Hello,

We sell low-priced toys through supermarkets and web shops, and we would like you to design a battery toy for us: a stout little astronaut robot that dances, with lights and music. It is for children from three years. We expect to sell 200,000 a year. It is a cheap product, and cost matters more than anything except safety.

Switched on, it should play tunes, flash its lights and dance by itself on a table or hard floor. It spreads its arms and legs, spins round on the spot at least four full turns, and then stands on its feet again. One whole dance should take no more than ten seconds on fresh batteries, and then it repeats. It must never need more than a circle of 250 mm to dance in.

Standing still, it has to fit our carton: 185 mm wide, 85 mm deep and 210 mm high at most. With batteries it should weigh no more than 350 g.

It runs on ordinary alkaline cells that parents can buy anywhere, and one set should last at least four hours of dancing. The cells must only be reachable with a tool.

Children will grab it while it moves. They will hold an arm, force a leg either way, or pick it up and stop whatever is turning. None of that may break it or stall the motor. It will also fall off tables, so assume 850 mm on to a hard floor.

It must meet EN 71-1 and EN IEC 62115, and RoHS for the electrics. Please note the twist test in EN 71-1: anything a child can grip has to stand 0.34 N m without coming off.

How you make it and who supplies the parts is up to you.

Kind regards

## Design

**What the dance asks for**

The toy has to stand, spread its limbs, spin and stand up again, over and over, at a low price. The heaviest regular load is its own weight. I plan on 315 g, or 3.1 N. The worst loads come from the child: a limb forced either way at any moment, a spin held fast, a twist of 0.34 N m and a fall from a table.

**How to spin a toy that also stands**

Driven wheels in the feet would need power carried through two swinging legs. A turntable that always rests on the floor is simpler, but then the toy never stands on its feet. I put a fluted cone between the legs, with its tread 11 mm above the floor. The feet stand on free wheels that roll sideways. When the legs spread, the body sinks until the cone takes the weight.

The wheel axles lie 58.3 mm below the hips, so touchdown comes where 58.3 × (1 − cos a) = 11, at 36°. The legs go on to 50°, which lifts the feet more than 9 mm clear. The cone can therefore turn all the time, and nothing has to switch the spin on.

A second motor for the limbs would add 24 g and bring the toy to 339 g. That leaves 11 g for its gears, and it would need a control to keep step. One motor does both jobs.

**Gears that pass between the hips**

The motor is a brushed 130-size can, 4.5 V, about 7,000 rpm and 0.6 mN m under load. An 8-tooth pinion drives a 32-tooth crown wheel. Two 10:40 stages give 64:1, and a mitre pair turns the cone's spindle at 109 rpm. Two more stages give 1,024:1 and turn a cam at 6.8 rpm, so a dance takes 8.8 s.

The wheels are 20.6 mm across. Set side by side, 12.5 mm apart, they would reach 22.8 mm from the centre line, but the pins that drive the hips begin at 14.7 mm. I stack these wheels on three shafts, one above the other, in a case 24.6 mm wide.

**One cam and one plate for four limbs**

A constant-breadth cam moves a sliding plate by 10 mm and rests for 70° at each end. Four pins on the plate swing the hips by 50° and the shoulders by 40°. The cone carries the toy for 153° of cam, or 3.7 s. That is 6.8 turns at full speed. Run-up takes an estimated 1.3 s and costs about 1.2 of them.

The axes compare as follows:

- **Hips:** at touchdown each leg carries 1.55 N at 34 mm, or 53 mN m. Its spring holds up to 70.
- **Shoulders:** an arm of about 18 g, reckoned as if all of it hung at the cuff, 50 mm out, needs 9 mN m. Its spring holds up to 17.
- **Cam:** the hips ask 2 × 53 / 10.7 = 10 N of the plate. At a cam arm of 7.8 mm that is 77 mN m, or about 90 with friction. At 85% a mesh the motor gives 0.6 × 1,024 × 0.85⁵ = 270 mN m, less what the spin takes.
- **Spindle:** 0.6 × 64 × 0.85⁴ = 20 mN m while the cam rests, against 18 at which its clutch slips. That leaves little for raising the limbs in the second after touchdown, so the motor may slow a little there.

**Letting a child win**

With rigid links, a forced leg would load the plate and the gear teeth directly. Instead, each limb is driven through a preloaded scissor spring on its lever's hub. The spring's legs grip a lug on the lever and straddle the plate's pin. Forced either way, the limb opens the spring and swings to the end of its slot. A hip pin then bears about 150 / 10.7 = 14 N, and a shoulder pin 5 N. At the slot's end the lever itself takes the load. It is laid out for 1 N m there; whether a child can pull harder, and what gives first, has to be worked out and tested.

Two clutches guard the rest. A spring presses the last gear on to six dogs that let go at about 0.2 N m, between 0.15 and 0.24 depending on friction. The cone has lighter dogs, which slip at 7 mN m in the hand and 18 under the toy's weight. The second figure has an upper limit. The tread must grip harder than the clutch, which takes a friction of 18 / (3.1 × 17) = 0.34. On a slicker floor the tread skids, and the toy may rock or fall, so the slip has to be set by the grip measured on smooth tables.

A child's hand loads these dogs too. Each newton pressed on the toy while it stands on the cone adds (18 − 7) / 3.1 = 3.5 mN m, so 1 N already asks more than the 20 the motor gives, and a firm grab can stall it. The cone must bear straight on the gearbox, so that the spring alone sets the slip. It then can't slide off its dogs, so the clutch's half on the spindle must slide instead; this may cost an extra piece, and the spring and the run-up have to be worked out anew.

**Shells and materials at 200,000 a year**

At this volume nearly every plastic piece is injection moulded. Torso, helmet, arms and legs are front and rear halves in ABS with 1.5 mm walls, which takes knocks and screws well. They have draft from the seam, and the lever slots in torso and arms lean 3°, because the mould's halves shut on each other there. Shoulder caps, cuffs, cuff rings, hand lenses, ankle caps, wheels and levers fit both sides, which saves moulds.

The windows and lenses are polycarbonate, and the levers glass-filled nylon. Every gear mesh pairs acetal with nylon. The stepped shafts are cold-headed steel, with their collars formed in one piece. The microphone boom is soft TPU, so that it bends aside in a fall.

Two keys on each ear, 17 mm apart, take the twist of 0.34 N m at 20 N each. A rectangular neck, 9.2 by 13 mm, does the same for each cuff.

**Cells, lights and wires**

The toy draws about 0.4 A. Three AAA cells of about 1 Ah would last 2.5 hours, so I use three AA cells of about 2 Ah, which give 5. They lie crosswise in a backpack that ends 28.8 mm behind the seam. The helmet reaches 33.5 mm, so they add no depth. One captive screw holds the door, and lips keep a reversed cell off its contact.

A slide switch breaks the supply. A 750 mA resettable fuse guards the board. The motor has its own, which holds 0.3 A and trips by 0.6 A, below the jammed current of 0.8 A.

One board in the chest carries the sound chip, a lamp and keyed sockets. The speaker and a lamp are in the head, and each hand has a lamp. There are thirteen wires. All of them turn with the body, so no slip ring is needed. The hand wires are held in sleeves beside the shoulders, with slack inside the arms.

**Building it and opening it**

Gears, motor, the cam's clutch and the spindle with its cone drop into the open gearbox case from behind. All press fits on shafts are made beforehand on the bench. The torso front then lies on its face and takes the board, arms, plugs, gearbox, legs and limb plate, in that order. A nest holds the limbs down while the plate goes on. The supply wires have enough slack for the back to open like a book before it is closed with six screws. The helmet closes round the neck flange. Users only open the battery door; a repairer can reach the gearbox, board and speaker with a screwdriver. The hand lamps lie behind cemented rings and cannot be replaced.

**Check against the brief**

- **Size standing:** met, 165 × 75 × 190 mm against 185 × 85 × 210.
- **Dancing circle:** met on the spot, about 210 mm of the 250 over the raised hands; how far the toy wanders is to be tested.
- **Mass:** met by estimate, 315 g with cells, where 350 is allowed.
- **Dance in ten seconds:** met, 8.8 s at 7,000 rpm. Tired cells slow it.
- **Four turns:** about five and a half calculated; to be tested on several floors.
- **Tunes and lights:** the speaker and four lamps are drawn. The sound chip and both fuses aren't in the model yet and must be chosen and placed on the board.
- **Four hours a set:** about five calculated; to be tested.
- **Cells behind a tool:** met, one captive screw.
- **Held limbs and spin:** not met while a hand presses the toy down on its cone. Otherwise each clutch alone asks about 0.54 of the motor's 0.6 mN m, if every mesh passes on 85%. Both slipping at once can ask 0.53 + 0.54 = 1.1 mN m, which slows the motor and may trip its fuse. That is a miss too: the slips must come down, or the motor and its fuse must be stronger. Each clutch alone, both together and the wear are to be tested.
- **Twist of 0.34 N m:** worked out for ears and cuffs; the rest to be tested.
- **Fall from 850 mm, EN 71-1 and EN IEC 62115:** to be tested.
- **RoHS:** lead-free solder throughout; the bought parts' declarations are still to be collected.
- **Low price:** not costed. The four handed arm halves and four handed leg halves each need their own cavity.

The weakest point is friction. Both clutches depend on it, and the spin clutch has little room between a lazy start and a skidding tread.

The model below still sends the weight through the cone's dogs. I won't release the toy until that is changed and the spin has been held under a pressing hand.

design.py (build123d, millimetres) builds the pieces and their assembly, and ends with product, the parts list, where each made piece names the folder of its shop programs. Its other words: bodies: what moves as one, the first standing still; joins: how the copies of a body hold; joints: a tree, each at 0 in the pose drawn; holds_by: the pair that keeps a setting, or hand, or load; couples: gears, screws, belts and cables; followers: pushed along until they touch; cables: drawn only; order: each copy with the way it comes from, and how far; show: about six seconds of the product at work; pushed: stays until it is moved on; yearly: how many are made in a year; spec: the ratings, loads, sizes and flows of such a product; drives: what moves each axis. Part 1 of 3:

FILE: design.py
import math
from bisect import bisect
from functools import cache
from itertools import accumulate

from build123d import *


# The toy faces -y; its left is +x. Places on the shells are (x, z); a third number rounds that corner.
FRONT, REAR = -1, 1
WALL = 1.5
DRAFT, BOSS_DRAFT, PIN_DRAFT = 1, 0.7, 0.6
SHUT_DRAFT = 3  # on notches and steps, where cavity and core shut on each other
CORNER_R, OUTER_R, ROOT_R = 0.75, 2.2, 0.6  # inside and outside where two walls meet, and at the roots of bosses and ribs
GAP = 0.15  # round trim pieces and the door
FAR = 45  # beyond every skin
GROOVE_DEPTH = 0.4
LEAD, GEAR_LEAD = 0.4, 0.3  # chamfers on posts, pegs, bores and slots

# Screws, bosses and pegs
SCREW_D, SCREW_HEAD_D, SCREW_HEAD_H, WASHER_HEAD_D = 2.3, 4.4, 1.9, 7
PILOT_D, PILOT_DEPTH, CLEAR_D, WELL_D, WELL_FLOOR = 1.9, 17, 2.5, 4.9, 1.6
BOSS_D, WELL_BOSS_D = 4.6, 7.2
PEG_D, PEG_HOLE_D, PEG_ENTRY = 2.4, 2.5, 2
TAB, TAB_W = 1.6, 7
STAKE_HEAD_D, STAKE_HEAD_H = 4.2, 1

# Skins, in rows of: height, from x, to x, depth to the front, depth to the rear, fullness, tilt
TORSO = [(z, -w, w, front, rear, n, 0) for z, w, front, rear, n in (
    (40.5, 10, 10.5, 9.5, 2.2), (43, 15.5, 16, 13.5, 2.2), (47, 21.5, 20.2, 17, 2.3), (52, 30, 22.8, 19.7, 2.6), (57, 36.2, 24.6, 21.4, 2.8), (63, 38.3, 26, 22.6, 2.8), (71, 35.8, 27.2, 23.5, 2.65),
    (81, 33.4, 28.1, 24.1, 2.6), (94, 36.2, 30, 24.3, 2.7), (107, 39, 31.1, 23.7, 2.7), (116, 37, 29, 22.3, 2.65), (123, 31.2, 24.7, 20.3, 2.45), (127, 25.2, 21.2, 19.1, 2.2), (129.3, 19.6, 18.7, 18.5, 2))]
LEG = [(8, 21.6, 60, 38.6, 27, 3.3, 0), (13, 22.3, 60.5, 38.5, 26.4, 3.3, 0), (18, 22.6, 60, 36.7, 24.2, 3.2, 0), (22.5, 22.7, 58.5, 32, 21.5, 3.1, 0), (26.3, 22.7, 56.7, 25, 19.4, 3, 0), (30.5, 22.7, 55.3, 20.6, 17.9, 2.9, 0),
       (37, 22.7, 54, 18.8, 16.6, 2.9, 0), (46, 22.7, 51.8, 17.4, 15.6, 2.8, 0), (55, 23, 47, 15.3, 14.2, 2.6, 0), (65, 24, 37, 12, 12, 2.5, 0)]
ARM = [(85, 44.3, 72.3, 14, 14, 2, 30), (91, 42.7, 67.7, 12.6, 12.6, 2, 28), (96.5, 41.8, 62.5, 10.7, 10.7, 2, 22), (101, 41, 57.6, 8.7, 8.7, 2.1, 14), (105, 40.2, 55.3, 8.1, 8.1, 2.2, 8),
       (110, 39.7, 55.1, 8.4, 8.4, 2.2, 3), (117, 39.5, 54.8, 8.5, 8.5, 2.2, 0), (124, 40.5, 53.2, 7.6, 7.6, 2.2, 0)]
CAP = [(117, 32.8, 60.2, 12.2, 12.2, 2.5, 0), (121, 32.6, 59.3, 11.8, 11.8, 2.5, 0), (125, 32.6, 57.1, 10.8, 10.8, 2.5, 0), (128.5, 33.2, 53.6, 8.8, 8.8, 2.4, 0), (131, 36, 50, 6.2, 6.2, 2.2, 0), (132.2, 40.7, 47.3, 3.3, 3.3, 2, 0)]
SOLE = [(0.8, 25.5, 56.5, 37, 23, 3.5, 0), (2.3, 22.8, 58.5, 39, 25.2, 3.6, 0), (5, 20.4, 59.8, 40.1, 26.5, 3.7, 0), (9, 19.7, 60.3, 40.4, 27, 3.8, 0), (14, 19.5, 60.5, 40.6, 27.2, 3.8, 0), (19, 19.3, 60.7, 40.8, 27.4, 3.8, 0)]

# Helmet
HEAD_Z, HEAD_R, CHIN_DROP, CHEEK = 156.5, 33.5, 30, 2.5
VISOR = [(5, 168.2, 20), (11.3, 168.7, 4), (14, 171.6, 1), (24.6, 168.2, 9), (27.6, 156, 25), (25.6, 143.2, 8), (11, 141.1, 1), (7.2, 146.7, 3)]
VISOR_FRAME = [(19, 160, 0), (27.2, 169, 1.5), (30.1, 156, 28), (27.8, 141.2, 10), (13, 138.7, 1), (10.8, 136, 2)]
VISOR_FLANGE = [(5, 177.6, 3), (11, 173.4, 3), (25.6, 169.6, 9), (29, 156, 25), (27.2, 146, 2), (14, 143.5, 1), (10, 138.3, 2)]
FRAME_RISE, VISOR_RISE, VISOR_BACK, FLANGE = 0.9, 0.3, -14.3, 1.2
CROWN_VENT, CROWN_RISE = [(3.6, 188.1, 0.8), (5.8, 178.2, 1.5)], 0.6
CROWN_SLOTS = [(3.4, 186.9, 0.9), (4, 184.3, 1.2), (4.6, 181.4, 1.4)]  # half width, height, thickness
CHIN_SLOTS = [(4.2, 142.8, 1.2), (6, 139.3, 1)]
VISOR_SCREWS = [(173.4, -20.6), (142.3, -22.6)]  # height, y of the boss's tip
HELMET_SCREWS = [(16, 177.5, -1.5), (21, 138.4, -1.5)]  # x, z, y where the bosses meet
NECK_R, NECK_FLANGE_R, NECK_Z, NECK_TOP, NECK_KEY_W = 18.1, 20.3, 131.5, 133.9, 3

# Ears and microphone boom
EAR_X, EAR_Z = 31.3, 155.5
EAR_PEG_X, EAR_PEG_D, EAR_HOLE_D = 25.8, 3.3, 3.5
EAR_KEY, EAR_KEY_AT, EAR_KEY_X = (6, 1.1), 8.5, 28.8  # above and below the tab; they bear a twist of 0.34 N m
EAR_DOME = [(12.9, 0), (11, 3.9), (6.5, 7.5), (0, 8.3)]  # radius, height
FIN, FIN_ROOT, FIN_TIP = [(-8, 160, 0), (10, 160, 0), (7.5, 185, 2), (0.5, 185, 2)], 7.6, 3.8  # (y, z); thicknesses
BOOM_Y, BOOM_Z, BOOM_DIP, BOOM_D = -7.2, 151.2, 29, 4
BOOM_PATH = [(37.5, 0), (37, 4.5), (33.6, 12.5), (26.2, 22.5), (15.5, 31.3)]  # x, distance forward
BOOM_SEAT_X, BOOM_PEG, BOOM_KNOB_D, BOOM_COLLAR_AT, MIC_LENGTH = 35.2, 2.2, 5, 0.32, 5

# Speaker, its clamp and the lamps
SPEAKER_D, SPEAKER_Z, SPEAKER_Y, SPEAKER_RIM, SPEAKER_H, MAGNET_D = 27, 165, 22.6, 2.2, 4.8, 16
SPEAKER_TAG, SOUND_HOLE_D, SOUND_RINGS = (3.5, 10.2), 1.6, [(5, 6), (10, 12)]
CLAMP_Y, CLAMP_SCREW_X, VISOR_LED_Z = 16.3, 19.5, 148
LED_PITCH, LED_LEAD, LED_LEAD_LENGTH, LED_PLAY = 2.5, 0.5, 4, 0.1

# Torso
SHOULDER, SHOULDER_R, HIP, HIP_R = (34, 120.5), 7.5, (27, 62.5), 13
TRIM, TRIM_SINK, CROTCH_Z, CEILING_Z = 1.3, 1.3, 40.6, 127.8
CHIN_GUARD = [(23.3, 131, 0), (16, 120.6, 14), (8, 116.7, 14)]
WAIST_BAND = [(8.6, 106.2, 12), (13.2, 100, 10), (17, 92.6, 6), (28, 91.5, 20), (42, 97.5, 0), (42, 80, 0), (24, 78.2, 60)]
WINDOW_Z, WINDOW_W, WINDOW_H, WINDOW_RISE = 100.4, 22, 8, 0.6
WINDOW_FLANGE = [(13.5, 102.6, 2), (13.5, 91.6, 3)]
GUARD_STAKES, BAND_STAKES, WINDOW_STAKES = [(7, 121.5, -19.9)], [(18.5, 87, -20.4)], [(10, 94.4, -24.4)]  # x, z, y under the head
STRAP = [(7.8, 116, 0), (5.5, 111.5, 10), (5.5, 106.9, 0)]
CHEST_LINES = [[(8.3, 114.3), (14.2, 115.6), (19, 118)], [(7.3, 112), (14.5, 113.1), (22, 115.4)], [(7, 109.3), (14.2, 110.1), (21.2, 110.9)]]
LINE_W = 0.8
SHIELD, BUTTON, BUTTON_W, BUTTON_H, RELIEF = [(12, 75.3, 1.5), (10.3, 58.6, 2), (0, 54.4, 3)], (17.6, 59.3), 8, 6.4, 0.6
GRILLE = [(7.2, 90.8, 1.2), (8.4, 88, 1.2), (9.4, 85.2, 1.2), (10.2, 82.2, 1.6)]  # half width, height, thickness
GRILLE_FRAME, WINDOW_LEDGE, LEDGE_W = [(7.8, 92.7, 3), (11.8, 80.3, 1)], [(-11.8, 97.2), (0, 94.8), (11.8, 97.2)], 1.6
BAND_LINE, BAND_STUD, BAND_STUD_D, BAND_STUD_Y = [(14.8, 91.2), (12.7, 86), (14.2, 80.3)], (29.3, 86.5), 5.4, -20.3
TORSO_SCREWS, TORSO_JOINT_Y = [(23.7, 86.2), (23.7, 100.8)], -5
HIP_POST_D, HIP_HUB_D, HIP_HUB, SHOULDER_POST_D, SHOULDER_HUB_D, SHOULDER_HUB, PLAY = 5.8, 10.2, 6.5, 4, 6.4, 3.4, 0.2
HIP_BOSS_D, SHOULDER_BOSS_D, SPRING_POCKET = 8.6, {FRONT: 5.2, REAR: 6.2}, (29.6, 120, 4.6, 4.8)  # the pocket's x, z, width and height

# Backpack with the bay for three IEC LR6 cells
CELL_D, CELL_LENGTH, CELL_PITCH, BAY_Z = 14.3, 50.3, 14.6, 93.5
BAY_X, BAY_FLOOR, BAY_BACK, PACK_Y, PACK_WALL = 28.9, 12.4, 11, 28.8, 1.8
CELL_Y, CONTACT_X, CONTACT, CONTACT_H, CONTACT_TAG = 19.7, 27.4, 0.4, 14.3, 4.2
CONTACT_SPRING_D, CONTACT_WIRE, CONTACT_FREE, DIMPLE_D, DIMPLE_H = 5, 0.5, 7.2, 2.6, 0.4  # 5 to 8 N on a cell
RIB, LIP_TOP, DIVIDER_H, DIVIDER_LENGTH = 1.2, 23, 3.4, 38
POD, POD_Y = [(14.5, 71, 0), (13.5, 52.5, 4)], 25
DOOR_TAB_X, DOOR_TAB_W, DOOR_TAB_Y, DOOR_SCREW_Z, DOOR_LUG_W, DOOR_LUG, KEEPER_D = 14, 7, 25.4, 65.6, 9, 2.6, 4
SWITCH_Z, SWITCH_Y, SWITCH_PITCH, SWITCH_BODY, SWITCH_KNOB, SWITCH_THROW, SWITCH_PIN_PITCH = 58.2, 18.8, 15, (10.5, 5.8, 5), 3, 3, 3

# Levers, their springs and the limb plate
LEVER, HIP_TONGUE, SHOULDER_TONGUE = 4, 7.4, 6  # each bears 1 N m against the ends of its slot in the torso
STROKE, PIN_D, PIN_POINT = 10, 3.2, 1.2
HIP_PIN, SHOULDER_PIN = (16.3, 67.5), (24, 119)
HIP_ANCHORS, SHOULDER_ANCHORS = [(36.5, 45), (38, 35.5)], [(46.3, 108.8), (49, 101.5)]
# A limb is driven through a scissor spring on its hub, whose two legs grip the lever's lug and straddle the plate's pin. Forced either way, wherever the cam stands, the limb opens the spring and swings to its stop.
# Wire, mean radius, whole turns, degrees of preload
HIP_SPRING = (1, 6, 3, 48)  # it yields from 70 mN m, where lifting the toy takes 53; 150 mN m at the far stop, 14 N on the pin
SHOULDER_SPRING = (0.7, 3.85, 2, 22)  # it yields from 17 mN m, where raising the arm takes 9; 50 mN m at the far stop, 5 N on the pin
SPRING_GAP, SPRING_BEND, SPRING_OVERHANG = 0.05, 1.5, 2  # between turns; the legs' bend, in wires; past the pin's centre
DRIVE_LUG, HIP_LUG_H, SHOULDER_LUG_H = (2.1, PIN_D + PLAY), 6.2, 4.6
PLATE_Y, PLATE, PLATE_NOTCH_Z, GUIDES = 6.4, 2, 66, [(8, 61), (8, 105)]
PLATE_RIB, PLATE_RIB_Y, PLATE_RIB_ENDS = 1.5, 4, [(16.4, 83), (16.4, 111)]
PLATE_OUTLINE = [(3, 120.6, 2), (18, 120.6, 3), (21, 121.8, 3), (26.6, 121.8, 2.5), (26.6, 116.4, 2.5), (18.2, 114, 3), (18.2, 73, 4), (19.5, 70, 4), (19.5, 65.5, 3), (12, 56.4, 3), (3, 56.4, 2)]
CAM_DWELL, CAM_CORNER_R, CAM_Y, CAM, CAM_SQUARE, CAM_FIT = 70, 2.6, 6.3, 3, 4.2, 0.06

# Gearbox, module 0.5; teeth, bearings and the cam's clutch are greased
MODULE, PRESSURE_ANGLE, BACKLASH, SHIFT, MOTOR_SHIFT = 0.5, 20, 0.1, 0.35, 0.4
MOTOR_TEETH, CROWN_TEETH, PINION_TEETH, WHEEL_TEETH = 8, 32, 10, 40
MITRE_MODULE, MITRE_TEETH = 1, 12
CENTRES = MODULE * (PINION_TEETH + WHEEL_TEETH) / 2
MITRE_Z = 58
IDLER_Z, CAM_Z = MITRE_Z + CENTRES, MITRE_Z + 2 * CENTRES
SHAFT_D, RUN_D, PRESS, SPINDLE_D, WHEEL_W = 2, 2.15, 0.02, 3, 2  # each pressed hub sits on a knurl, which is drawn plain
SECOND_Y, THIRD_Y, FOURTH_Y, CLUTCH_Y, RING_Y = -13.7, -11.1, -8.6, -1.9, 3.1
FOURTH_HUB = 0.4  # it stands before the fourth gear's wheel, and keeps it off the crown's teeth wherever the gears float on their pin
CROWN_Y, CROWN_DISC, CROWN_INNER, CROWN_OUTER, SLEEVE_D = -11.1, 1.2, 7.9, 9.1, 3.8
MOTOR_TIP_R, TIP_CLEARANCE, CROWN_FRONT, CROWN_FLOAT, CROWN_PAD_W = 2.62, 0.125, -14.3, 0.05, 5  # the first mesh is 0.92 deep; a boss and a pad behind the rim keep it so
MITRE_R, MITRE_TIP_R, MITRE_FACE = MITRE_MODULE * MITRE_TEETH / 2, 6.6, 2.2
MITRE_COLLAR_D, MITRE_COLLAR = 3.2, 0.6  # the third gear and the mitre are pressed up to it from either end
COLLAR_Y, COLLAR_D, COLLAR, CLUTCH_SPRING_D, CLUTCH_WIRE, CLUTCH_FITTED, CLUTCH_FREE = -4.6, 5.2, 0.7, 5.6, 0.7, 5.2, 7.6
RING_D, RING, JOURNAL_D, RING_FLOOR, DOGS = 16, 1.4, 7, 1, 6
# Dogs: from radius, to radius, height, width, angle of the flanks. The cam's clutch lets go at 0.2 N m (0.15 to 0.24 with a friction of 0.1 to 0.25 on dogs and teeth); lifting the toy takes 0.09
CAM_DOGS = (5, 7.7, 0.6, 1.6, 40)
CASE_R, CASE_WALL, CASE_FLOOR, LID_FLOOR, LID_Y = 12.3, 1.4, -14.9, 4.7, 6
CASE_Y = CASE_FLOOR - CASE_WALL
MOTOR_Y, MOTOR_Z = -7.1, 97.4
MOTOR_D, MOTOR_FLATS, MOTOR_LENGTH, MOTOR_BOSS_D, MOTOR_SHAFT, MOTOR_TAG = 20.4, 15.4, 25.1, 6.15, 11.8, (7.6, 1.7)  # frame size 130
PINION_Z, PINION_W, PINION_NOSE_D = 88.8, 4.6, 3.6  # its nose is pressed flush with the end of the shaft
CASE_SCREWS, CASE_MOUNTS, MOUNT_W = [(11, 48.6), (14.2, 87)], [(15.8, 77), (15.8, 113)], 6.4
NOSE_D, NOSE_Z, NOSE_TOP, WASHER, SPINDLE_FLOAT = 6.4, 37, 47.1, 0.5, 0.3
IDLER_FRONT, CAM_SHAFT_FRONT, MITRE_SHAFT_FRONT, SHAFT_REAR, BEARING_FLOOR = -17.2, -16.6, -14.5, 4.8, 1.2

# Board
BOARD_W, BOARD_H, BOARD_R, BOARD, BOARD_Y, BOARD_Z, BOARD_SCREW = 36, 18, 1, 1.2, -19.6, 100.4, (9, 105.6)
PAD_HOLE_D, WIRE_D = 0.9, 0.9
# Keyed JST connectors: pitch, length beyond the outer pins, width, height of the socket, height with the plug, the board's hole
ZH, PH, SOCKET_X, SOCKET_WALL = (1.5, 3, 3.5, 4.5, 5.6, 0.7), (2, 3.9, 4.5, 6, 8, 0.8), 15.2, 0.5
SOCKETS = {"Supply": (PH, 2, [-1], -5.9), "Motor": (ZH, 3, [-1], 0.4), "Head": (ZH, 4, [1], -4), "Hand": (ZH, 2, [1, -1], 6.2)}  # series, pins, sides, height on the board
WIRE_RIB, SUPPLY_RIB, WIRE_RIB_Y, WIRE_SLEEVE, WIRE_SLEEVE_WALL = (28, 113.2), (-23.7, 93.5), -2.5, (2.4, 2.5, 1.5), 0.25

# Arms
ARM_LEAN, ARM_UPRIGHT_Z, ARM_TOP, ELBOW_LINE = 0.15, 114, 123.4, [(36, 102.2), (48, 103.6), (60, 105.6)]
CAP_HEM = [(28, 136, 0), (37.6, 120.8, 0.8), (46, 124, 12), (55.5, 118, 3), (70, 121, 0), (70, 112, 0), (28, 112, 0)]
STUD_X, STUD_D, STUD_TOP, STUD_BORE, STUD_FOOT_D, STUD_FOOT_Z = 44, 7.6, 135.2, 4.4, 9.6, 131.5
CAP_SCREW = (47.9, 117.8)
CUFF, CUFF_TILT = (60.7, 72.8), 11
CUFF_RINGS = [(19.9, 1.2, 0), (18.1, 7, 8), (14.8, 13.6, 19)]  # radius, height, tilt
BEAD_R, BEAD, LUGS, LUG_ANGLE, LUG_R, LUG_TOP = 21, 1.3, 4, 44, 20.4, 3.8
SPIGOT_R, SPIGOT_BORE_R, SPIGOT = 18.3, 17, 1.6
RING_FOOT_R, RING_DROP, LENS_R, LENS_SIDE, LENS_DROP = 17, 7.8, 14.1, 10, 17.5
GATE_FLAT = 0.5  # on the lens's flange; the gate's vestige stands on it, clear of the ring
CUFF_SCREW, HAND_LED, HAND_LED_SEAT_D = (-3, 20.5), (6.5, 17.2), 6  # in the cuff
WRIST_KEY, WRIST_KEY_H, WRIST_FIT = (9.2, 13), 2.6, 0.1  # a rectangular neck on the cuff, which the arm's halves close round; it bears a twist of 0.34 N m

# Legs
FOOT_Z = 9
CROTCH_RELIEF = [(27, 49.6, 0), (19, 43, 0), (19, 70, 0), (27, 70, 0)]
SHIN_PLATE, SHIN_RISE = [(26.8, 28, 2), (48.3, 28, 2), (44.3, 46, 4), (29.8, 46, 4)], 1.2
SOLE_SCREWS = [(34.5, 16), (51, 16)]
TOE_CAP = [(22, 5, 0), (28.5, 17.3, 3), (40.5, 16.7, 30), (52.5, 17.3, 3), (58, 5, 0)]
TOE_X, TOE_GROOVES = 40.5, [(4.5, 15.2), (5, 13.3), (9, 6.3)]  # half width, height
INSTEP_GUARD = [(-29, 5, 0), (-17, 18, 5), (-8.6, 18, 1.5), (-6, 5, 0)]  # (y, z)
ANKLE_X, ANKLE_Z, ANKLE_PEG_X, ANKLE_DOME = 22.5, 23.5, 28, [(7.8, 0), (6.8, 2), (4, 3.8), (0, 4.3)]
FOOT_WHEEL_D, FOOT_WHEEL_W, FOOT_WHEEL_YS, AXLE_Y, AXLE_LENGTH = 8.4, 3.5, (-19.5, 16), -25.2, 45  # the heel wheels keep it standing on a slope of 10 degrees

# Pedestal
PEDESTAL_Z, PEDESTAL_R, TREAD = 11, 18.5, 1.5
PEDESTAL_CONE = [(18.3, 12.5), (15.8, 21.5), (12.3, 29), (6.5, 33.5)]  # radius, height
FLUTES, FLUTE_R, FLUTE_AT, FLUTE_Z, FLUTE_TURN = 4, 9, 16.5, 21, 35
PEDESTAL_TOP = PEDESTAL_CONE[-1][1]

# The pedestal's clutch: a spring on the spindle's head presses the pedestal's dogs up into a ring that is fast on the spindle
# It lets go at 7 mN m in the hand and at 18 under the toy's weight, before the tread skids and sets the toy rocking; it brings the toy up to speed in 1.3 s. The bearings' drag does not pass through it
SPIN_DOGS = (3.8, 5.6, 0.5, 1, 25)
SPIN_RING_D, SPIN_RING, PEDESTAL_HUB_D, PEDESTAL_HUB_Z, PEDESTAL_FIT = 13, 2.2, 7.4, 23.5, 0.12
SPINDLE_HEAD_D, SPINDLE_HEAD, SPINDLE_FOOT_D, SPINDLE_TIP_D = 6.5, 1.3, 4, 2.5
SPIN_SPRING_D, SPIN_WIRE, SPIN_FITTED, SPIN_FREE = 5.4, 0.4, 6, 10


def slope(angle):
    return math.tan(math.radians(angle))


def pair(places):
    """Each place on the left and on the right."""
    return [(way * x, *rest) for x, *rest in places for way in (1, -1)]


def whole(half):
    """The outline of which half is the left side."""
    return [*half, *((-x, *rest) for x, *rest in reversed(half) if x)]


def flowing(rows, count):
    """Rows at even steps, on cubic splines through the given ones."""
    steps = [math.hypot(b[0] - a[0], max(abs(v - u) for u, v in zip(a[1:5], b[1:5]))) for a, b in zip(rows, rows[1:])]
    rates = [[(v - u) / h for u, v in zip(a, b)] for a, b, h in zip(rows, rows[1:], steps)]
    slopes = [rates[0], *rates]
    for _ in range(30):
        inner = [[(3 * (h * p + g * q) - h * u - g * v) / (2 * (g + h)) for p, q, u, v in zip(rates[k], rates[k + 1], slopes[k], slopes[k + 2])] for k, (g, h) in enumerate(zip(steps, steps[1:]))]
        slopes = [[(3 * p - u) / 2 for p, u in zip(rates[0], inner[0])], *inner, [(3 * p - u) / 2 for p, u in zip(rates[-1], inner[-1])]]
    starts, out = [0, *accumulate(steps)], []
    for i in range(count):
        s = i * starts[-1] / (count - 1)
        k = min(bisect(starts, s), len(steps)) - 1
        t, h = (s - starts[k]) / steps[k], steps[k]
        out.append([(1 + 2 * t) * (1 - t) ** 2 * a + t * (1 - t) ** 2 * h * p + t * t * (3 - 2 * t) * b + t * t * (t - 1) * h * q for a, b, p, q in zip(rows[k], rows[k + 1], slopes[k], slopes[k + 1])])
    return out


def inset_rows(rows, inset, ends, count):
    """The rows of a skin that lies inset inside the given one; ends: how far its bottom and top move in."""
    fine = flowing(rows, 1500)
    low, high, heights, way, out = rows[0][0], rows[-1][0], [r[0] for r in fine], math.copysign(1, inset), []
    for row in flowing(rows, count):
        z = row[0] + ends[0] - sum(ends) * (row[0] - low) / (high - low)
        at = min(max(z, low), high)
        here = fine[max(min(bisect(heights, at), len(fine)) - 1, 0)]
        near = [(r, math.sqrt(inset ** 2 - (r[0] - at) ** 2)) for r in fine if abs(r[0] - at) < abs(inset)] or [(row, 0)]
        out.append((z, *(sign * way * min(sign * way * r[k] - reach for r, reach in near) for k, sign in ((1, -1), (2, 1), (3, 1), (4, 1))), *here[5:]))
    return out


def arch(a, b, depth, fullness, lean):
    """Half a superellipse on the chord from a to b, depth along Y, leaning in from the chord for draft."""
    middle, half, bulge = (a + b) / 2, (a - b) / 2, Vector(0, depth, 0)
    lean = lean * abs(depth) / half.length
    turns = [k * math.pi / 100 for k in range(101)]
    rise = [math.sin(t) ** (2 / fullness) if 0 < k < 100 else 0 for k, t in enumerate(turns)]
    fine = [middle + half * ((1 - lean * r) * math.copysign(abs(math.cos(t)) ** (2 / fullness), math.cos(t))) + bulge * r for t, r in zip(turns, rise)]
    run = [0, *accumulate((q - p).length for p, q in zip(fine, fine[1:]))]
    spots = [(bisect(run, s := run[-1] * k / 12) - 1, s) for k in range(1, 12)]
    points = [a, *(fine[i] + (fine[i + 1] - fine[i]) * ((s - run[i]) / (run[i + 1] - run[i])) for i, s in spots), b]
    ways = [(bulge * way - half * lean).normalized() * (run[-1] / 12) for way in (1, -1)]
    return Edge.make_spline(points, ways, parameters=list(range(13)), scale=False)


def skin(rows, inset, side, ends, count, seam=lambda z: 0):
    """A smooth solid through rows: the front half, the rear half or (side 0) the whole. A half that is inset reaches past the seam."""
    sections, past = [], 0.2 * max(inset, 0) * side
    for z, x0, x1, front, rear, fullness, tilt in inset_rows(rows, inset, ends, count):
        reach = Vector((x1 - x0) / 2, 0, 0).rotate(Axis.Y, -tilt)
        a, b = (Vector((x0 + x1) / 2 + v.X, seam(z + v.Z) - past, z + v.Z) for v in (reach, -reach))
        arches = [arch(a, b, depth + past, fullness, slope(2 * abs(side))) for way, depth in ((FRONT, -front), (REAR, rear)) if side != -way]
        sections.append(Wire(arches + [Edge.make_line(a, b)] * abs(side)))
    return Solid.make_loft(sections)


def arm_seam(z):
    """The forearm leans forward, and the seam of its halves with it."""
    return ARM_LEAN * (z - ARM_UPRIGHT_Z)


@cache
def torso_skin(inset, side):
    return skin(TORSO, inset, side, (inset, -0.1 * inset), 26)


@cache
def leg_skin(inset, side):
    return skin(LEG, inset, side, (0, 0), 22)


@cache
def arm_skin(inset, side):
    return skin(ARM, inset, side, (-0.2 * inset, -0.2 * inset), 14, arm_seam)


@cache
def cap_skin(inset):
    return skin(CAP, inset, 0, (-0.2 * inset, inset), 12)


@cache
def sole_skin(inset):
    return skin(SOLE, inset, 0, (inset, -0.2 * inset), 14)


@cache
def helmet_skin(inset, side):
    """Half of the helmet's ball, with full cheeks."""
    def spot(t):
        power, height = (2 / CHEEK, -CHIN_DROP) if t < 0 else (1, HEAD_R)
        return Vector(HEAD_R * abs(math.cos(t)) ** power, 0, HEAD_Z + height * abs(math.sin(t)) ** power)

    turns = [math.radians(a) for a in (-85, -75, -62, -48, -34, -20, -8, 8, 22, 36, 50, 64, 77)]
    points = [spot(t) + (spot(t + 0.01) - spot(t - 0.01)).cross(Vector(0, 1, 0)).normalized() * inset for t in turns]
    points = [Vector(0, 0, HEAD_Z - CHIN_DROP + inset), *points, Vector(0, 0, HEAD_Z + HEAD_R - inset)]
    profile = Face(Wire([Edge.make_spline(points, [(1, 0, 0), (-1, 0, 0)]), Edge.make_line(points[-1], points[0])]))
    return Solid.revolve(profile, 180, Axis((0, 0, 0), (0, 0, side)))


def outline(corners, grow=0):
    """A flat face through corners (u, v, radius), grown all round."""
    points = [Vector(*c[:2]) for c in corners]
    if sum(a.cross(b).Z for a, b in zip(points, points[1:] + points[:1])) < 0:
        points, corners = points[::-1], corners[::-1]
    bends = []
    for before, here, after, corner in zip(points[-1:] + points, points, points[1:] + points[:1], corners):
        into, away = (here - before).normalized(), (after - here).normalized()
        turn = math.atan2(into.cross(away).Z, into.dot(away))
        out = (into + away).normalized().cross(Vector(0, 0, 1))
        here += out * (grow / math.cos(turn / 2))
        radius = max(corner[2] + grow * math.copysign(1, turn), 0.2) if corner[2:] and corner[2] else 0
        reach = radius * abs(math.tan(turn / 2))
        bends.append((here - into * reach, here - out * math.copysign(radius / math.cos(turn / 2) - radius, turn), here + away * reach))
    edges = []
    for bend, following in zip(bends, bends[1:] + bends[:1]):
        edges += [Edge.make_three_point_arc(*bend)] if (bend[0] - bend[2]).length > 1e-6 else []
        edges.append(Edge.make_line(bend[2], following[0]))
    return Face(Wire(edges))


ACROSS_Y = Plane((0, 0, 0), (1, 0, 0), (0, -1, 0))
ACROSS_X = Plane((0, 0, 0), (0, 1, 0), (1, 0, 0))


def prism(corners, start, stop, draft=0, grow=0, plane=ACROSS_Y):
    """An outline drawn from start to stop along Y (or along the plane's normal); it narrows by draft, or widens if that is negative."""
    if draft < 0:
        start, stop, draft, grow = stop, start, -draft, grow + abs(stop - start) * slope(-draft)
    axis = Vector(*(abs(v) for v in plane.z_dir))
    face = (plane * outline(corners, grow)).translate(axis * start)
    face = face if face.normal_at().dot(axis) * (stop - start) > 0 else -face
    return Solid.extrude_taper(face, axis * (stop - start), draft) if draft else Solid.extrude(face, axis * (stop - start))


def oblong(x, z, width, height, radius=0):
    return [(x + i * width / 2, z + k * height / 2, radius) for i, k in ((-1, -1), (1, -1), (1, 1), (-1, 1))]


def block(x0, x1, y0, y1, z0, z1):
    return Solid.make_box(abs(x1 - x0), abs(y1 - y0), abs(z1 - z0), Plane((min(x0, x1), min(y0, y1), min(z0, z1))))


def rod(x, z, d, start, stop, draft=0):
    """A round along Y that is d across at start, and widens by draft."""
    plane, length = Plane((x, start, z), (0.6, 0, 0.8), (0, stop - start, 0)), abs(stop - start)
    return Solid.make_cone(d / 2, d / 2 + length * slope(draft), length, plane) if draft else Solid.make_cylinder(d / 2, length, plane)


def pointed(x, z, d, tip, root, draft=0, lead=LEAD):
    """A post along Y that is d across behind the chamfer on its tip, and widens by draft."""
    length = abs(root - tip)
    section = [(0, 0), (d / 2 - lead, 0), (d / 2, lead), (d / 2 + (length - lead) * slope(draft), length), (0, length)]
    return Plane((x, tip, z), (0.6, 0, 0.8), (0, root - tip, 0)) * turned(section)


def lead_in(d, lead=LEAD):
    """The chamfer at the mouth of a bore that runs from z = 0 along Z."""
    return Solid.make_cone(d / 2 + lead + 0.1, d / 2 - 0.1, lead + 0.2, Plane((0, 0, -0.1)))


def mouth(x, z, d, y, side):
    """That chamfer on a bore along Y, which runs from y toward side."""
    return Plane((x, y, z), (0.6, 0, 0.8), (0, side, 0)) * lead_in(d)


def oval(x, z, width, height, start, stop, draft=0):
    """An ellipse along Y that narrows by draft."""
    ends = ((start, 0), (stop, abs(stop - start) * slope(draft)))
    return Solid.make_loft([Wire.make_ellipse(width / 2 - less, height / 2 - less, Plane((x, y, z), (1, 0, 0), (0, -1, 0))) for y, less in ends], ruled=True)


def under(z):
    """What lies under a floor that has draft to the front and to the rear."""
    return prism([(-50, z + 50 * slope(BOSS_DRAFT)), (0, z), (50, z + 50 * slope(BOSS_DRAFT)), (50, -5), (-50, -5)], -70, 70, plane=ACROSS_X)


def over(z):
    """What lies over a ceiling that has such draft."""
    return under(z).mirror(Plane.XY.offset(z))


def turned(corners, angle=360):
    """A section (radius, height) revolved about Z."""
    return Solid.revolve(ACROSS_Y * outline(corners), angle, Axis.Z)


def stripe(points, width):
    """A curved line through three points, extruded along Y to both sides."""
    (a, b, c), half = points, width / 2
    across = (Vector(*c) - Vector(*a)).normalized().cross(Vector(0, 0, half))
    arcs = [Edge.make_three_point_arc(*(Vector(*p) + across * way for p in (a, b, c))) for way in (1, -1)]
    face = Face(Wire([*arcs, *(Edge.make_line(arcs[0] @ t, arcs[1] @ t) for t in (0, 1))]))
    return Solid.extrude((ACROSS_Y * face).translate((0, -FAR, 0)), (0, 2 * FAR, 0))


def beyond(shape, side):
    """All that lies outside a half skin, on its side of the seam."""
    return block(-90, 90, 0.7 * side, FAR * side, 0, 200) - shape


def clipped(features, outside):
    """The features, less what lies outside; of each the largest part."""
    return [max((f - outside).solids(), key=lambda s: s.volume) for f in features]


def blended(body, feature, mode=Mode.ADD):
    """The body with a feature added or cut away, and rounded where the two meet."""
    joined = (body + feature if mode == Mode.ADD else body - feature).solid()
    return joined.fillet(CORNER_R, new_edges(body, feature, combined=joined))


def dished(pocket, radius):
    """A prism along Y, rounded all round its front face."""
    return pocket.fillet(radius, pocket.faces().sort_by(Axis.Y)[0].edges())


def screw_boss(x, z, tip, side=FRONT):
    return rod(x, z, BOSS_D, tip, FAR * side, BOSS_DRAFT)


def well_boss(x, z, tip):
    return rod(x, z, WELL_BOSS_D, tip, FAR, BOSS_DRAFT)


def well(x, z, tip):
    """The hole in a rear boss, in which the screw's head sinks."""
    return rod(x, z, WELL_D, tip + WELL_FLOOR, FAR, BOSS_DRAFT) + rod(x, z, CLEAR_D, tip - 1, tip + 2 * WELL_FLOOR)


def bore(x, z, d, tip, room, side=FRONT):
    """A boss's hole, cored from its tip down to the wall of the room."""
    wall = min(side * hit.Y for dx, dz in ((1, 0), (-1, 0), (0, 1), (0, -1)) for hit, _ in max((f.find_intersection_points(Axis((x + dx * d / 2, 0, z + dz * d / 2), (0, side, 0))) for f in room.faces()), key=lambda hits: max((side * h[0].Y for h in hits), default=-FAR)))
    return rod(x, z, d, tip - 0.01 * side, side * min(round(wall, 1), side * tip + PILOT_DEPTH), -PIN_DRAFT)


def peg(x, z, shoulder, side=FRONT, d=PEG_D):
    """A post whose peg passes through a tab or lever."""
    return screw_boss(x, z, side * shoulder, side) + pointed(x, z, d - 0.1, -side * (shoulder + PEG_ENTRY), side * (shoulder + 1), PIN_DRAFT)


def web(x, z, length, tip, side):
    """A rib along X that ties a post to the side walls."""
    return prism(oblong(x, z, length, 0.9), side * tip, side * FAR, -0.55)


def tab(corners, start, stop, plane):
    """A thin tab that stands along the plane's normal, with the outline's size at its end."""
    return prism(corners, stop, start, -BOSS_DRAFT, plane=plane)


def cut(*tools):
    add(list(tools), mode=Mode.SUBTRACT)


# Head

def ear_flats(side, inset):
    """The helmet is flat under each ear."""
    return [prism(oblong(way * (EAR_X + 10 - inset), EAR_Z, 20, 40), -side, 20 * side, -DRAFT, -0.02) for way in (1, -1)]


def ear_notches(side, start=EAR_X - 3, stop=EAR_X + 1):
    """In the seam, for each ear's tab and keys."""
    width, thickness = EAR_KEY
    keys = [prism(oblong(way * (start + stop) / 2, EAR_Z + up * EAR_KEY_AT, stop - start, thickness + 2 * GAP), side * (width / 2 + 0.1), -side, -SHUT_DRAFT) for way in (1, -1) for up in (1, -1)]
    return [*(block(way * start, way * stop, -TAB / 2 - GAP, TAB / 2 + GAP, EAR_Z - TAB_W / 2 - GAP, EAR_Z + TAB_W / 2 + GAP) for way in (1, -1)), *keys]


def helmet_shell(side):
    with BuildPart() as shell:
        add(helmet_skin(0, side))
        cut(*ear_flats(side, 0))
        cut(helmet_skin(WALL, side).cut(*ear_flats(side, WALL)))
        cut(Solid.make_cylinder(NECK_R + GAP, 12, Plane((0, 0, NECK_Z - 8))))
        cut(*ear_notches(side))
    return shell.part


def visor_prism(grow):
    return prism(whole(VISOR), -8, -FAR, BOSS_DRAFT, grow + 0.15)


def make_helmet_front():
    room, outside = helmet_skin(WALL, FRONT), beyond(helmet_skin(WALL / 2, FRONT), FRONT)
    with BuildPart() as helmet:
        add(helmet_shell(FRONT))
        add((prism(whole(VISOR_FRAME), -5, -FAR) & helmet_skin(-FRAME_RISE, FRONT)) - helmet_skin(WALL / 2, FRONT))
        add((prism(whole(CROWN_VENT), -5, -FAR) & helmet_skin(-CROWN_RISE, FRONT)) - helmet_skin(WALL / 2, FRONT))
        cut(visor_prism(0))
        cut(*clipped([prism(oblong(0, z, 2 * w, h, 0.4), -5, -FAR) for w, z, h in CROWN_SLOTS + CHIN_SLOTS], helmet_skin(0.2, FRONT)))
        bosses = pair(HELMET_SCREWS) + [(0, *s) for s in VISOR_SCREWS]
        add(clipped([screw_boss(*b) for b in bosses], outside))
        cut(*(bore(x, z, PILOT_D, y, helmet_skin(WALL / 2, FRONT) if x == 0 else room) for x, z, y in bosses))
    return helmet.part


def make_helmet_rear():
    room, outside = helmet_skin(WALL, REAR), beyond(helmet_skin(WALL / 2, REAR), REAR)
    seat = rod(0, SPEAKER_Z, SPEAKER_D + 2 * RIB + 0.4, SPEAKER_Y - SPEAKER_RIM, FAR, DRAFT) - rod(0, SPEAKER_Z, SPEAKER_D + 0.3, 0, SPEAKER_Y) - rod(0, SPEAKER_Z, SPEAKER_D - 1.6, SPEAKER_Y - 1, FAR, -DRAFT)
    clamp_screws = pair([(CLAMP_SCREW_X, SPEAKER_Z)])
    ear_posts = [peg(x, z, TAB / 2 + 0.1, REAR, EAR_PEG_D) + web(math.copysign(EAR_PEG_X + 2.1, x), z, 4, TAB / 2 + 0.5, REAR) for x, z in pair([(EAR_PEG_X, EAR_Z)])]
    with BuildPart() as helmet:
        add(blended(helmet_shell(REAR), *clipped([seat], outside)))
        cut(block(-NECK_KEY_W / 2 - GAP, NECK_KEY_W / 2 + GAP, NECK_R - 1, NECK_FLANGE_R, NECK_Z - 4, NECK_Z + 2))
        add(clipped([*(well_boss(*s) for s in pair(HELMET_SCREWS)), *(screw_boss(*s, CLAMP_Y, REAR) for s in clamp_screws), *ear_posts], outside))
        cut(*(well(*s) for s in pair(HELMET_SCREWS)), *(bore(*s, PILOT_D, CLAMP_Y, room, REAR) for s in clamp_screws))
        with BuildSketch(ACROSS_Y.offset(-SPEAKER_Y - 1)):
            with Locations((0, SPEAKER_Z)):
                Circle(SOUND_HOLE_D / 2)
                for radius, count in SOUND_RINGS:
                    with PolarLocations(radius, count):
                        Circle(SOUND_HOLE_D / 2)
        extrude(amount=-15, mode=Mode.SUBTRACT)
    return helmet.part


def make_visor():
    back = WALL + 0.03
    with BuildPart() as visor:
        add(visor_prism(-GAP))
        add(helmet_skin(-VISOR_RISE, FRONT), mode=Mode.INTERSECT)
        add(prism(whole(VISOR_FLANGE), VISOR_BACK, -FAR) & helmet_skin(back, FRONT))
        cut(helmet_skin(back + FLANGE, FRONT))
        cut(prism(whole(VISOR), -5, -FAR, grow=-GAP - FLANGE) & helmet_skin(WALL - VISOR_RISE, FRONT))
        add([rod(0, z, WASHER_HEAD_D + 0.3, y, -FAR, DRAFT) & helmet_skin(back + FLANGE / 2, FRONT) for z, y in VISOR_SCREWS])
        cut(*(rod(0, z, BOSS_D + 0.2, y + 1, -FAR, DRAFT) for z, y in VISOR_SCREWS))
    return visor.part


def dome(points, inset=0):
    """A cap about X through (radius, height), from x = 0."""
    (r0, h0), (r1, h1), (r2, h2), (_, top) = points
    rim = [(r0 - inset, h0 - 0.2 * inset), (r1 - 0.9 * inset, h1 - 0.5 * inset), (r2 - 0.4 * inset, h2 - 0.9 * inset), (0, top - inset)]
    curve = Edge.make_spline([(h, 0, r) for r, h in rim], [(1, 0, -0.25), (0, 0, -1)])
    return Solid.revolve(Face(Wire([curve, *Wire.make_polygon([curve @ 1, (rim[0][1], 0, 0), curve @ 0], close=False).edges()])), 360, Axis.X).rotate(Axis.X, 180)


def fin(inset):
    (_, root, _), _, (_, tip, _), _ = FIN
    blade = prism(FIN, EAR_X - 0.2 * inset, EAR_X + FIN_ROOT + 1, 6, -inset, ACROSS_X)
    return blade & prism([(EAR_X - 1, root - 1), (EAR_X + FIN_ROOT - inset, root - 1), (EAR_X + FIN_TIP - inset, tip + 1), (EAR_X - 1, tip + 1)], -20, 20)


def ear_body(inset):
    return Pos(EAR_X, 0, EAR_Z) * dome(EAR_DOME, inset) + fin(inset)


def ear():
    with BuildPart() as part:
        add(ear_body(0))
        cut(ear_body(WALL))
        add(tab(oblong(0, EAR_Z, TAB - 0.1, TAB_W - 0.1), EAR_X + EAR_DOME[-1][1] - 0.8, EAR_PEG_X - 4.5, ACROSS_X))
        keys = [tab(oblong(0, EAR_Z + up * EAR_KEY_AT, *EAR_KEY), EAR_X + FIN_ROOT, EAR_KEY_X, ACROSS_X) for up in (1, -1)]
        add(clipped(keys, block(EAR_X + 1, FAR, -20, 20, EAR_Z - 20, EAR_Z + 20) - ear_body(WALL / 2)))
        cut(rod(EAR_PEG_X, EAR_Z, EAR_HOLE_D, -5, 5))
    return part.part


BOOM_SEAT = Location((BOOM_Y, BOOM_Z), BOOM_DIP)


def make_ear_left():
    with BuildPart() as part:
        add(ear())
        with BuildSketch(ACROSS_X.offset(BOOM_SEAT_X - 2.4)), Locations(BOOM_SEAT * Pos(-3, 0)):
            SlotCenterToCenter(6, BOOM_KNOB_D + 2 * RIB + 2 * GAP)
        add(extrude(amount=8, taper=-DRAFT, mode=Mode.PRIVATE) & ear_body(WALL / 2))
        with BuildSketch(ACROSS_X.offset(BOOM_SEAT_X)), Locations(BOOM_SEAT * Pos(-3, 0)):
            SlotCenterToCenter(6, BOOM_KNOB_D + 2 * GAP)
        extrude(amount=5, mode=Mode.SUBTRACT)
        with BuildSketch(ACROSS_X.offset(BOOM_SEAT_X + 1)), Locations(BOOM_SEAT):
            Rectangle(BOOM_PEG + 0.06, BOOM_PEG + 0.06)
        extrude(amount=-5, mode=Mode.SUBTRACT)
    return part.part


def make_ear_right():
    with BuildPart() as part:
        add(ear().mirror(Plane.YZ))
    return part.part


def make_boom():
    """Soft, so that it bends aside in a child's hand."""
    with BuildPart() as boom:
        with BuildLine():
            path = Spline(*((x, -s) for x, s in BOOM_PATH))
        with BuildSketch(Plane(path @ 0, (0, 0, 1), path % 0)):
            Circle(BOOM_D / 2)
        sweep(path=path)
        root = Plane((BOOM_SEAT_X, 0, 0), (0, 1, 0), (1, 0, 0))
        add(root * turned([(0, 0), (BOOM_KNOB_D / 2, 0), (BOOM_KNOB_D / 2, BOOM_D + 0.3, 1.2), (0, BOOM_D + 0.3)]))
        for at, length in ((BOOM_COLLAR_AT, 3), (0.97, MIC_LENGTH + 1)):
            add(Plane(path @ at, (0, 0, 1), path % at) * turned([(0, -length / 2), (BOOM_KNOB_D / 2, -length / 2, 0.4), (BOOM_KNOB_D / 2, length / 2, length / 3), (0, length / 2)]))
        with BuildSketch(root):
            Rectangle(BOOM_PEG, BOOM_PEG)
        extrude(amount=-2.8)
    return boom.part


def make_speaker_clamp():
    drop = SPEAKER_Z - VISOR_LED_Z
    with BuildPart() as clamp:
        with BuildSketch(ACROSS_Y):
            SlotCenterToCenter(2 * CLAMP_SCREW_X, TAB_W)
            Circle(MAGNET_D / 2 - 1)
            with Locations((0, -drop / 2)):
                SlotCenterToCenter(drop, 9, rotation=90)
            with Locations(*pair([(CLAMP_SCREW_X, 0)])):
                Circle(CLEAR_D / 2, mode=Mode.SUBTRACT)
        extrude(amount=WALL)
        add(rod(0, -drop, 5 + 2 * RIB, -5, -WALL / 2, DRAFT))
        cut(rod(0, -drop, 5 + LED_PLAY, 0, -5))
        with BuildSketch(ACROSS_Y):
            Circle(5)
            Circle(5 - RIB, mode=Mode.SUBTRACT)
        extrude(amount=CLAMP_Y + SPEAKER_H - SPEAKER_Y)
    return clamp.part


# Torso

BAY_H = 3 * CELL_PITCH + 0.4
BAY = oblong(0, BAY_Z, 2 * BAY_X, BAY_H, 0.8)
CELL_ZS = [BAY_Z + k * CELL_PITCH for k in (1, 0, -1)]
DOOR_Y = PACK_Y - WALL
STAKED = WALL + TRIM_SINK


def neck(side, inset=0):
    """The neck with the flange that the helmet closes round."""
    section = [(0, NECK_Z - 4 - inset), (NECK_R - inset, NECK_Z - 4 - inset), (NECK_R - inset, NECK_TOP + inset), (0, NECK_TOP + inset)] if inset else [
        (0, NECK_Z - 4), (NECK_R, NECK_Z - 4), (NECK_R, NECK_Z - 0.4), (NECK_FLANGE_R, NECK_Z + 0.7), (NECK_FLANGE_R, NECK_TOP - 0.3), (NECK_R - 2, NECK_TOP), (0, NECK_TOP)]
    return turned(section) if inset else turned(section, 180).rotate(Axis.Z, 90 - 90 * side)


def shoulder_balls(side, inset=0):
    balls = [Solid.make_sphere(SHOULDER_R - inset, Plane((x, 0, z), (x, 0, -0.3 * z), (0, 1, 0))) for x, z in pair([SHOULDER])]
    return balls if inset else [ball & block(-90, 90, 0, FAR * side, 0, 200) for ball in balls]


def fan(pivot, radius, first, last):
    """The outline of a sector about a pivot, between two angles."""
    return [pivot, *((pivot[0] + radius * math.cos(a), pivot[1] + radius * math.sin(a)) for a in (math.radians(first + (last - first) * k / 3) for k in range(4)))]


def lever_slot(corners, depth, side):
    """A notch in the seam, which narrows toward its floor; it has the outline's size at the lever's face."""
    return prism(corners, -side * LEVER, side * depth, SHUT_DRAFT, 1.5 * LEVER * slope(SHUT_DRAFT))


def torso_openings(side):
    """Slots for the levers, with room for the spring and the hand's wires at the shoulders, and the hole for the gearbox's nose."""
    half = LEVER / 2 + 2 * PLAY
    pocket = prism(oblong(*SPRING_POCKET), side * (SHOULDER_LUG_H + 1.5 * PLAY), -side, -DRAFT)
    slots = [lever_slot(fan(HIP, 16, -88, 14), half, side), lever_slot(fan(SHOULDER, 10.6, -78, 32), half + 2 * WIRE_D * (side == FRONT), side), pocket]
    return [*slots, *(s.mirror(Plane.YZ) for s in slots), Solid.make_cylinder(NOSE_D / 2 + PLAY, 6, Plane((0, 0, TORSO[0][0] - 2)))]


def hip_post(x, z):
    """The lever's post, with four ribs that its hub rests on."""
    face = HIP_HUB + PLAY / 2
    return pointed(x, z, HIP_POST_D - 0.1, face, -FAR, PIN_DRAFT).fuse(*(prism(oblong(x, z, *size), -face, -FAR, -PIN_DRAFT) for size in ((HIP_BOSS_D, 1), (1, HIP_BOSS_D))))


def wire_rib(x, z):
    """Its slot holds a pair of wires clear of the levers and the limb plate."""
    _, depth, width = WIRE_SLEEVE
    return prism(oblong(x, z, RIB, width + 2 * RIB), WIRE_RIB_Y, -FAR, -PIN_DRAFT) - block(x - 2, x + 2, 0, WIRE_RIB_Y - depth, z - width / 2, z + width / 2)


def shoulder_bosses(side, outside):
    """Beside the lever's hub, down to the wall of the ball or of the chest."""
    return [rod(*p, SHOULDER_BOSS_D[side], side * (SHOULDER_HUB + PLAY / 2), side * 15, DRAFT) - (outside - ball) for p, ball in zip(pair([SHOULDER]), shoulder_balls(side, WALL / 2))]


def stake_holes(places):
    return [rod(x, z, PEG_HOLE_D, y + 0.5, -FAR, PIN_DRAFT) for x, z, y in pair(places)]


def grille():
    return [prism(oblong(0, z, 2 * w, h, 0.5), -20, -FAR) for w, z, h in GRILLE]


def trim_fields(grow, start, draft):
    return [prism(whole(field), start, -FAR, draft, grow) for field in (CHIN_GUARD, WAIST_BAND)]


@cache
def torso_front_room():
    """The hollow of the front half: its wall steps in under the chin guard and the waist band."""
    return torso_skin(WALL, FRONT).cut(under(CROTCH_Z + WALL), over(CEILING_Z), *(f - torso_skin(STAKED, FRONT) for f in trim_fields(WALL + 0.4, 2, PIN_DRAFT)))

def make_torso_front():
    room, outside = torso_front_room(), beyond(torso_skin(WALL - 0.1, FRONT), FRONT)
    screws = [*((x, z, TORSO_JOINT_Y) for x, z in pair(TORSO_SCREWS)), *((x, z, CASE_Y) for x, z in pair(CASE_MOUNTS)), *((x, z, BOARD_Y - BOARD) for x, z in pair([BOARD_SCREW]))]
    reliefs = [prism(whole(SHIELD), -10, -FAR), *(oval(x, z, BUTTON_W, BUTTON_H, -10, -FAR) for x, z in pair([BUTTON]))]
    grooves = [prism(whole(STRAP), -10, -FAR), *(stripe([(way * x, z) for x, z in line], LINE_W) & block(-90, 90, -10, -FAR, 0, 200) for line in CHEST_LINES for way in (1, -1))]
    with BuildPart() as torso:
        add(torso_skin(0, FRONT))
        cut(under(CROTCH_Z))
        cut(*(f - torso_skin(TRIM_SINK, FRONT) for f in trim_fields(-0.2, 1, -PIN_DRAFT)))
        cut(*clipped(grooves, torso_skin(GROOVE_DEPTH, FRONT)))
        add([r & torso_skin(-RELIEF, FRONT) for r in reliefs])
        add([neck(FRONT), *shoulder_balls(FRONT)])
        cut(room, neck(FRONT, WALL), *shoulder_balls(FRONT, WALL))
        cut(*torso_openings(FRONT), *grille(), oval(0, WINDOW_Z, WINDOW_W, WINDOW_H, -20, -FAR))
        pads = [rod(x, z, STAKE_HEAD_D + 0.6, y, -FAR, DRAFT) for x, z, y in pair(GUARD_STAKES + BAND_STAKES)]
        hips = [hip_post(*p) for p in pair([HIP])]
        add(clipped([*(screw_boss(*s) for s in screws), *pads, *hips, *(wire_rib(*p) for p in [*pair([WIRE_RIB]), SUPPLY_RIB])], outside))
        add([*shoulder_bosses(FRONT, outside), *(pointed(*p, SHOULDER_POST_D - 0.1, SHOULDER_HUB + PEG_ENTRY, -SHOULDER_HUB - 0.5, PIN_DRAFT) for p in pair([SHOULDER]))])
        cut(*(bore(x, z, PILOT_D, y, room) for x, z, y in screws), *(rod(*p, PILOT_D, HIP_HUB + PLAY, HIP_HUB - PILOT_DEPTH, -PIN_DRAFT) for p in pair([HIP])))
        cut(*stake_holes(GUARD_STAKES + BAND_STAKES + WINDOW_STAKES))
    return torso.part


def backpack(inset=0):
    return prism(oblong(0, BAY_Z, 2 * BAY_X, BAY_H, 1.5), PACK_Y - inset, 4, -DRAFT, PACK_WALL + 0.3 - inset)


def switch_pod(inset=0):
    return prism(whole(POD), POD_Y - inset, 10 - inset, -3, -inset)


def bay(share=0):
    """The room for the cells, with a share of the wall round it."""
    return dished(prism(BAY, BAY_FLOOR - share * (BAY_FLOOR - BAY_BACK), FAR, -DRAFT, share * WALL), CORNER_R + share * (OUTER_R - CORNER_R))


def contact_ribs():
    """Lips in front of the contact plates, which keep the flat end of a reversed cell off its dimple; ribs beside and behind the plates."""
    ribs = []
    for way in (1, -1):
        stem_z, lip_x = BAY_Z - way * CELL_PITCH / 2, way * (CONTACT_X - 0.58)
        for z in (BAY_Z - 1.5 * CELL_PITCH, stem_z, BAY_Z + 1.5 * CELL_PITCH):
            ribs += [prism(oblong(lip_x, z, 1, 4.6), LIP_TOP, BAY_FLOOR - 0.5, -PIN_DRAFT), prism(oblong(way * (CONTACT_X + 1), z, 3, 1.1), DOOR_Y, BAY_FLOOR - 0.5, -BOSS_DRAFT)]
        ribs += [prism(oblong(way * (CONTACT_X + CONTACT + 1.2), z, 2.1, RIB), DOOR_Y, BAY_FLOOR - 0.5, -0.55) for z in CELL_ZS]
    return [rib & bay(0.4) for rib in ribs]


def door_tab_slots(reach=4):
    return [block(x - DOOR_TAB_W / 2 - GAP, x + DOOR_TAB_W / 2 + GAP, DOOR_TAB_Y - 0.6, DOOR_Y - 0.3, BAY_Z + BAY_H / 2 - 1, BAY_Z + BAY_H / 2 + reach) for x in (DOOR_TAB_X, -DOOR_TAB_X)]


def make_torso_rear():
    outside = beyond(torso_skin(WALL / 2, REAR), REAR)
    pod = (switch_pod(WALL) - bay(1)).solid()
    room = blended(torso_skin(WALL, REAR), bay(1), Mode.SUBTRACT) + pod.fillet(CORNER_R, pod.faces().sort_by(Axis.Y)[-1].edges())
    dividers = [prism(oblong(0, BAY_Z + up * CELL_PITCH / 2, DIVIDER_LENGTH, RIB, RIB / 3), BAY_FLOOR + DIVIDER_H, BAY_FLOOR - 0.5, -DRAFT) for up in (1, -1)]
    switch_screws = pair([(SWITCH_PITCH / 2, SWITCH_Z)])
    cam_stop = rod(0, CAM_Z, JOURNAL_D + 2, CAM_Y + CAM + 0.4, BAY_BACK + 0.5, DRAFT) - rod(0, CAM_Z, JOURNAL_D, 0, BAY_BACK)
    with BuildPart() as torso:
        add([blended(torso_skin(0, REAR), backpack()), switch_pod(), neck(REAR), *shoulder_balls(REAR), block(-NECK_KEY_W / 2, NECK_KEY_W / 2, NECK_R - 1, NECK_FLANGE_R - 0.3, NECK_Z - 4.6, NECK_Z + 1)])
        fillet([e for e in torso.edges() if all(abs(v.Y - y) < 1e-4 for v in e.vertices() for y in [PACK_Y])], 0.7)
        cut(under(CROTCH_Z), room.cut(under(CROTCH_Z + WALL), over(CEILING_Z)), neck(REAR, WALL), *shoulder_balls(REAR, WALL))
        cut(*torso_openings(REAR), bay())
        add(clipped([rod(*p, HIP_BOSS_D, HIP_HUB + PLAY / 2, FAR, BOSS_DRAFT) for p in pair([HIP])], outside))
        add(shoulder_bosses(REAR, outside))
        add([*dividers, *(rod(*p, WELL_BOSS_D, TORSO_JOINT_Y, BAY_BACK + 0.5, BOSS_DRAFT) for p in pair(TORSO_SCREWS))])
        fillet(torso.edges(Select.NEW), ROOT_R)
        add([rod(*p, BOSS_D, SWITCH_Y, POD_Y - 0.5, DRAFT) for p in switch_screws] + [rod(0, DOOR_SCREW_Z, BOSS_D, POD_Y - 7, POD_Y - 0.5, DRAFT)])
        add(cam_stop)
        cut(*(well(*p, TORSO_JOINT_Y) for p in pair(TORSO_SCREWS)), *(well(*p, HIP_HUB + PLAY / 2) for p in pair([HIP])))
        add(contact_ribs())
        cut(*(rod(*p, SHOULDER_POST_D + 0.1, 0, SHOULDER_R - WALL - 0.4, -PIN_DRAFT) for p in pair([SHOULDER])), *(rod(*p, PILOT_D, SWITCH_Y - 1, POD_Y - 1, -PIN_DRAFT) for p in switch_screws))
        cut(rod(0, DOOR_SCREW_Z, PILOT_D, POD_Y + 1, POD_Y - 8, -PIN_DRAFT), prism(oblong(0, SWITCH_Z, SWITCH_KNOB + SWITCH_THROW + 1, SWITCH_KNOB + 1, 0.5), POD_Y - 2, POD_Y + 1))
        cut(rod(0, DOOR_SCREW_Z, KEEPER_D + 2 * PLAY, POD_Y - WASHER - 0.1, POD_Y + 1))
        cut(block(-DOOR_LUG_W / 2 - GAP, DOOR_LUG_W / 2 + GAP, POD_Y, FAR, DOOR_SCREW_Z, BAY_Z - BAY_H / 2 + 1), *door_tab_slots())
        cut(*(prism(oblong(way * (CONTACT_X + CONTACT / 2), BAY_Z + up * (CELL_PITCH + TAG_OFFSET), 1.2, TAG_W + 0.4), BAY_BACK - 0.5, BAY_FLOOR + 0.5) for way in (1, -1) for up in (1, -1)))
    return torso.part


def stakes(places, staked):
    """Pegs behind a trim piece: as moulded, or with their ends melted over."""
    upset = STAKE_HEAD_H * (STAKE_HEAD_D / PEG_D) ** 2
    tip = 0.5 if staked else upset
    pegs = [rod(x, z, PEG_D - 2 * tip * slope(PIN_DRAFT), y + tip, -FAR, PIN_DRAFT) & torso_skin(TRIM_SINK / 2, FRONT) for x, z, y in pair(places)]
    return pegs + [rod(x, z, STAKE_HEAD_D, y, y + STAKE_HEAD_H) for x, z, y in pair(places) if staked]


def trim(field):
    return (prism(whole(field), -GAP, -FAR, -PIN_DRAFT, -0.2 - GAP) & torso_skin(TRIM_SINK - TRIM - 0.03, FRONT)) - torso_skin(TRIM_SINK - 0.03, FRONT)


def make_chin_guard(staked=True):
    with BuildPart() as guard:
        add(trim(CHIN_GUARD))
        cut(Solid.make_cylinder(NECK_R + 0.03, 5, Plane((0, 0, NECK_Z - 4.03))))
        add(stakes(GUARD_STAKES, staked))
    return guard.part


def make_waist_band(staked=True):
    grooves = [stripe([(way * x, z) for x, z in BAND_LINE], LINE_W) & block(-90, 90, -10, -FAR, 0, 200) for way in (1, -1)]
    with BuildPart() as band:
        add(trim(WAIST_BAND))
        reliefs = [prism(whole(GRILLE_FRAME), -10, -FAR), stripe(WINDOW_LEDGE, LEDGE_W) & block(-90, 90, -10, -FAR, 0, 200)]
        add([(r & torso_skin(-RELIEF, FRONT)) - torso_skin(TRIM_SINK / 2, FRONT) for r in reliefs])
        cut(oval(0, WINDOW_Z, WINDOW_W, WINDOW_H, -20, -FAR), *grille(), *clipped(grooves, torso_skin(GROOVE_DEPTH, FRONT)))
        add(clipped([rod(*p, BAND_STUD_D, BAND_STUD_Y, -5, 3) for p in pair([BAND_STUD])], torso_skin(TRIM_SINK / 2, FRONT)))
        cut(*(rod(*p, BAND_STUD_D / 2.5, BAND_STUD_Y - 1, BAND_STUD_Y + 0.8) for p in pair([BAND_STUD])))
        add(stakes(BAND_STAKES + WINDOW_STAKES, staked))
    return band.part


def make_chest_window():
    back = STAKED + 0.03
    with BuildPart() as window:
        add(oval(0, WINDOW_Z, WINDOW_W - GAP, WINDOW_H - GAP, -20, -FAR, BOSS_DRAFT) & torso_skin(-WINDOW_RISE, FRONT))
        add(prism(whole(WINDOW_FLANGE), -20, -FAR) & torso_skin(back, FRONT))
        cut(torso_skin(back + FLANGE, FRONT))
        cut(oval(0, WINDOW_Z, WINDOW_W - GAP - 2 * FLANGE, WINDOW_H - GAP - 2 * FLANGE, -20, -FAR, BOSS_DRAFT) & torso_skin(TRIM_SINK / 2, FRONT))
        add([rod(x, z, STAKE_HEAD_D + 0.4, y, -FAR) & torso_skin(back + FLANGE / 2, FRONT) for x, z, y in pair(WINDOW_STAKES)])
        cut(*stake_holes(WINDOW_STAKES))
    return window.part
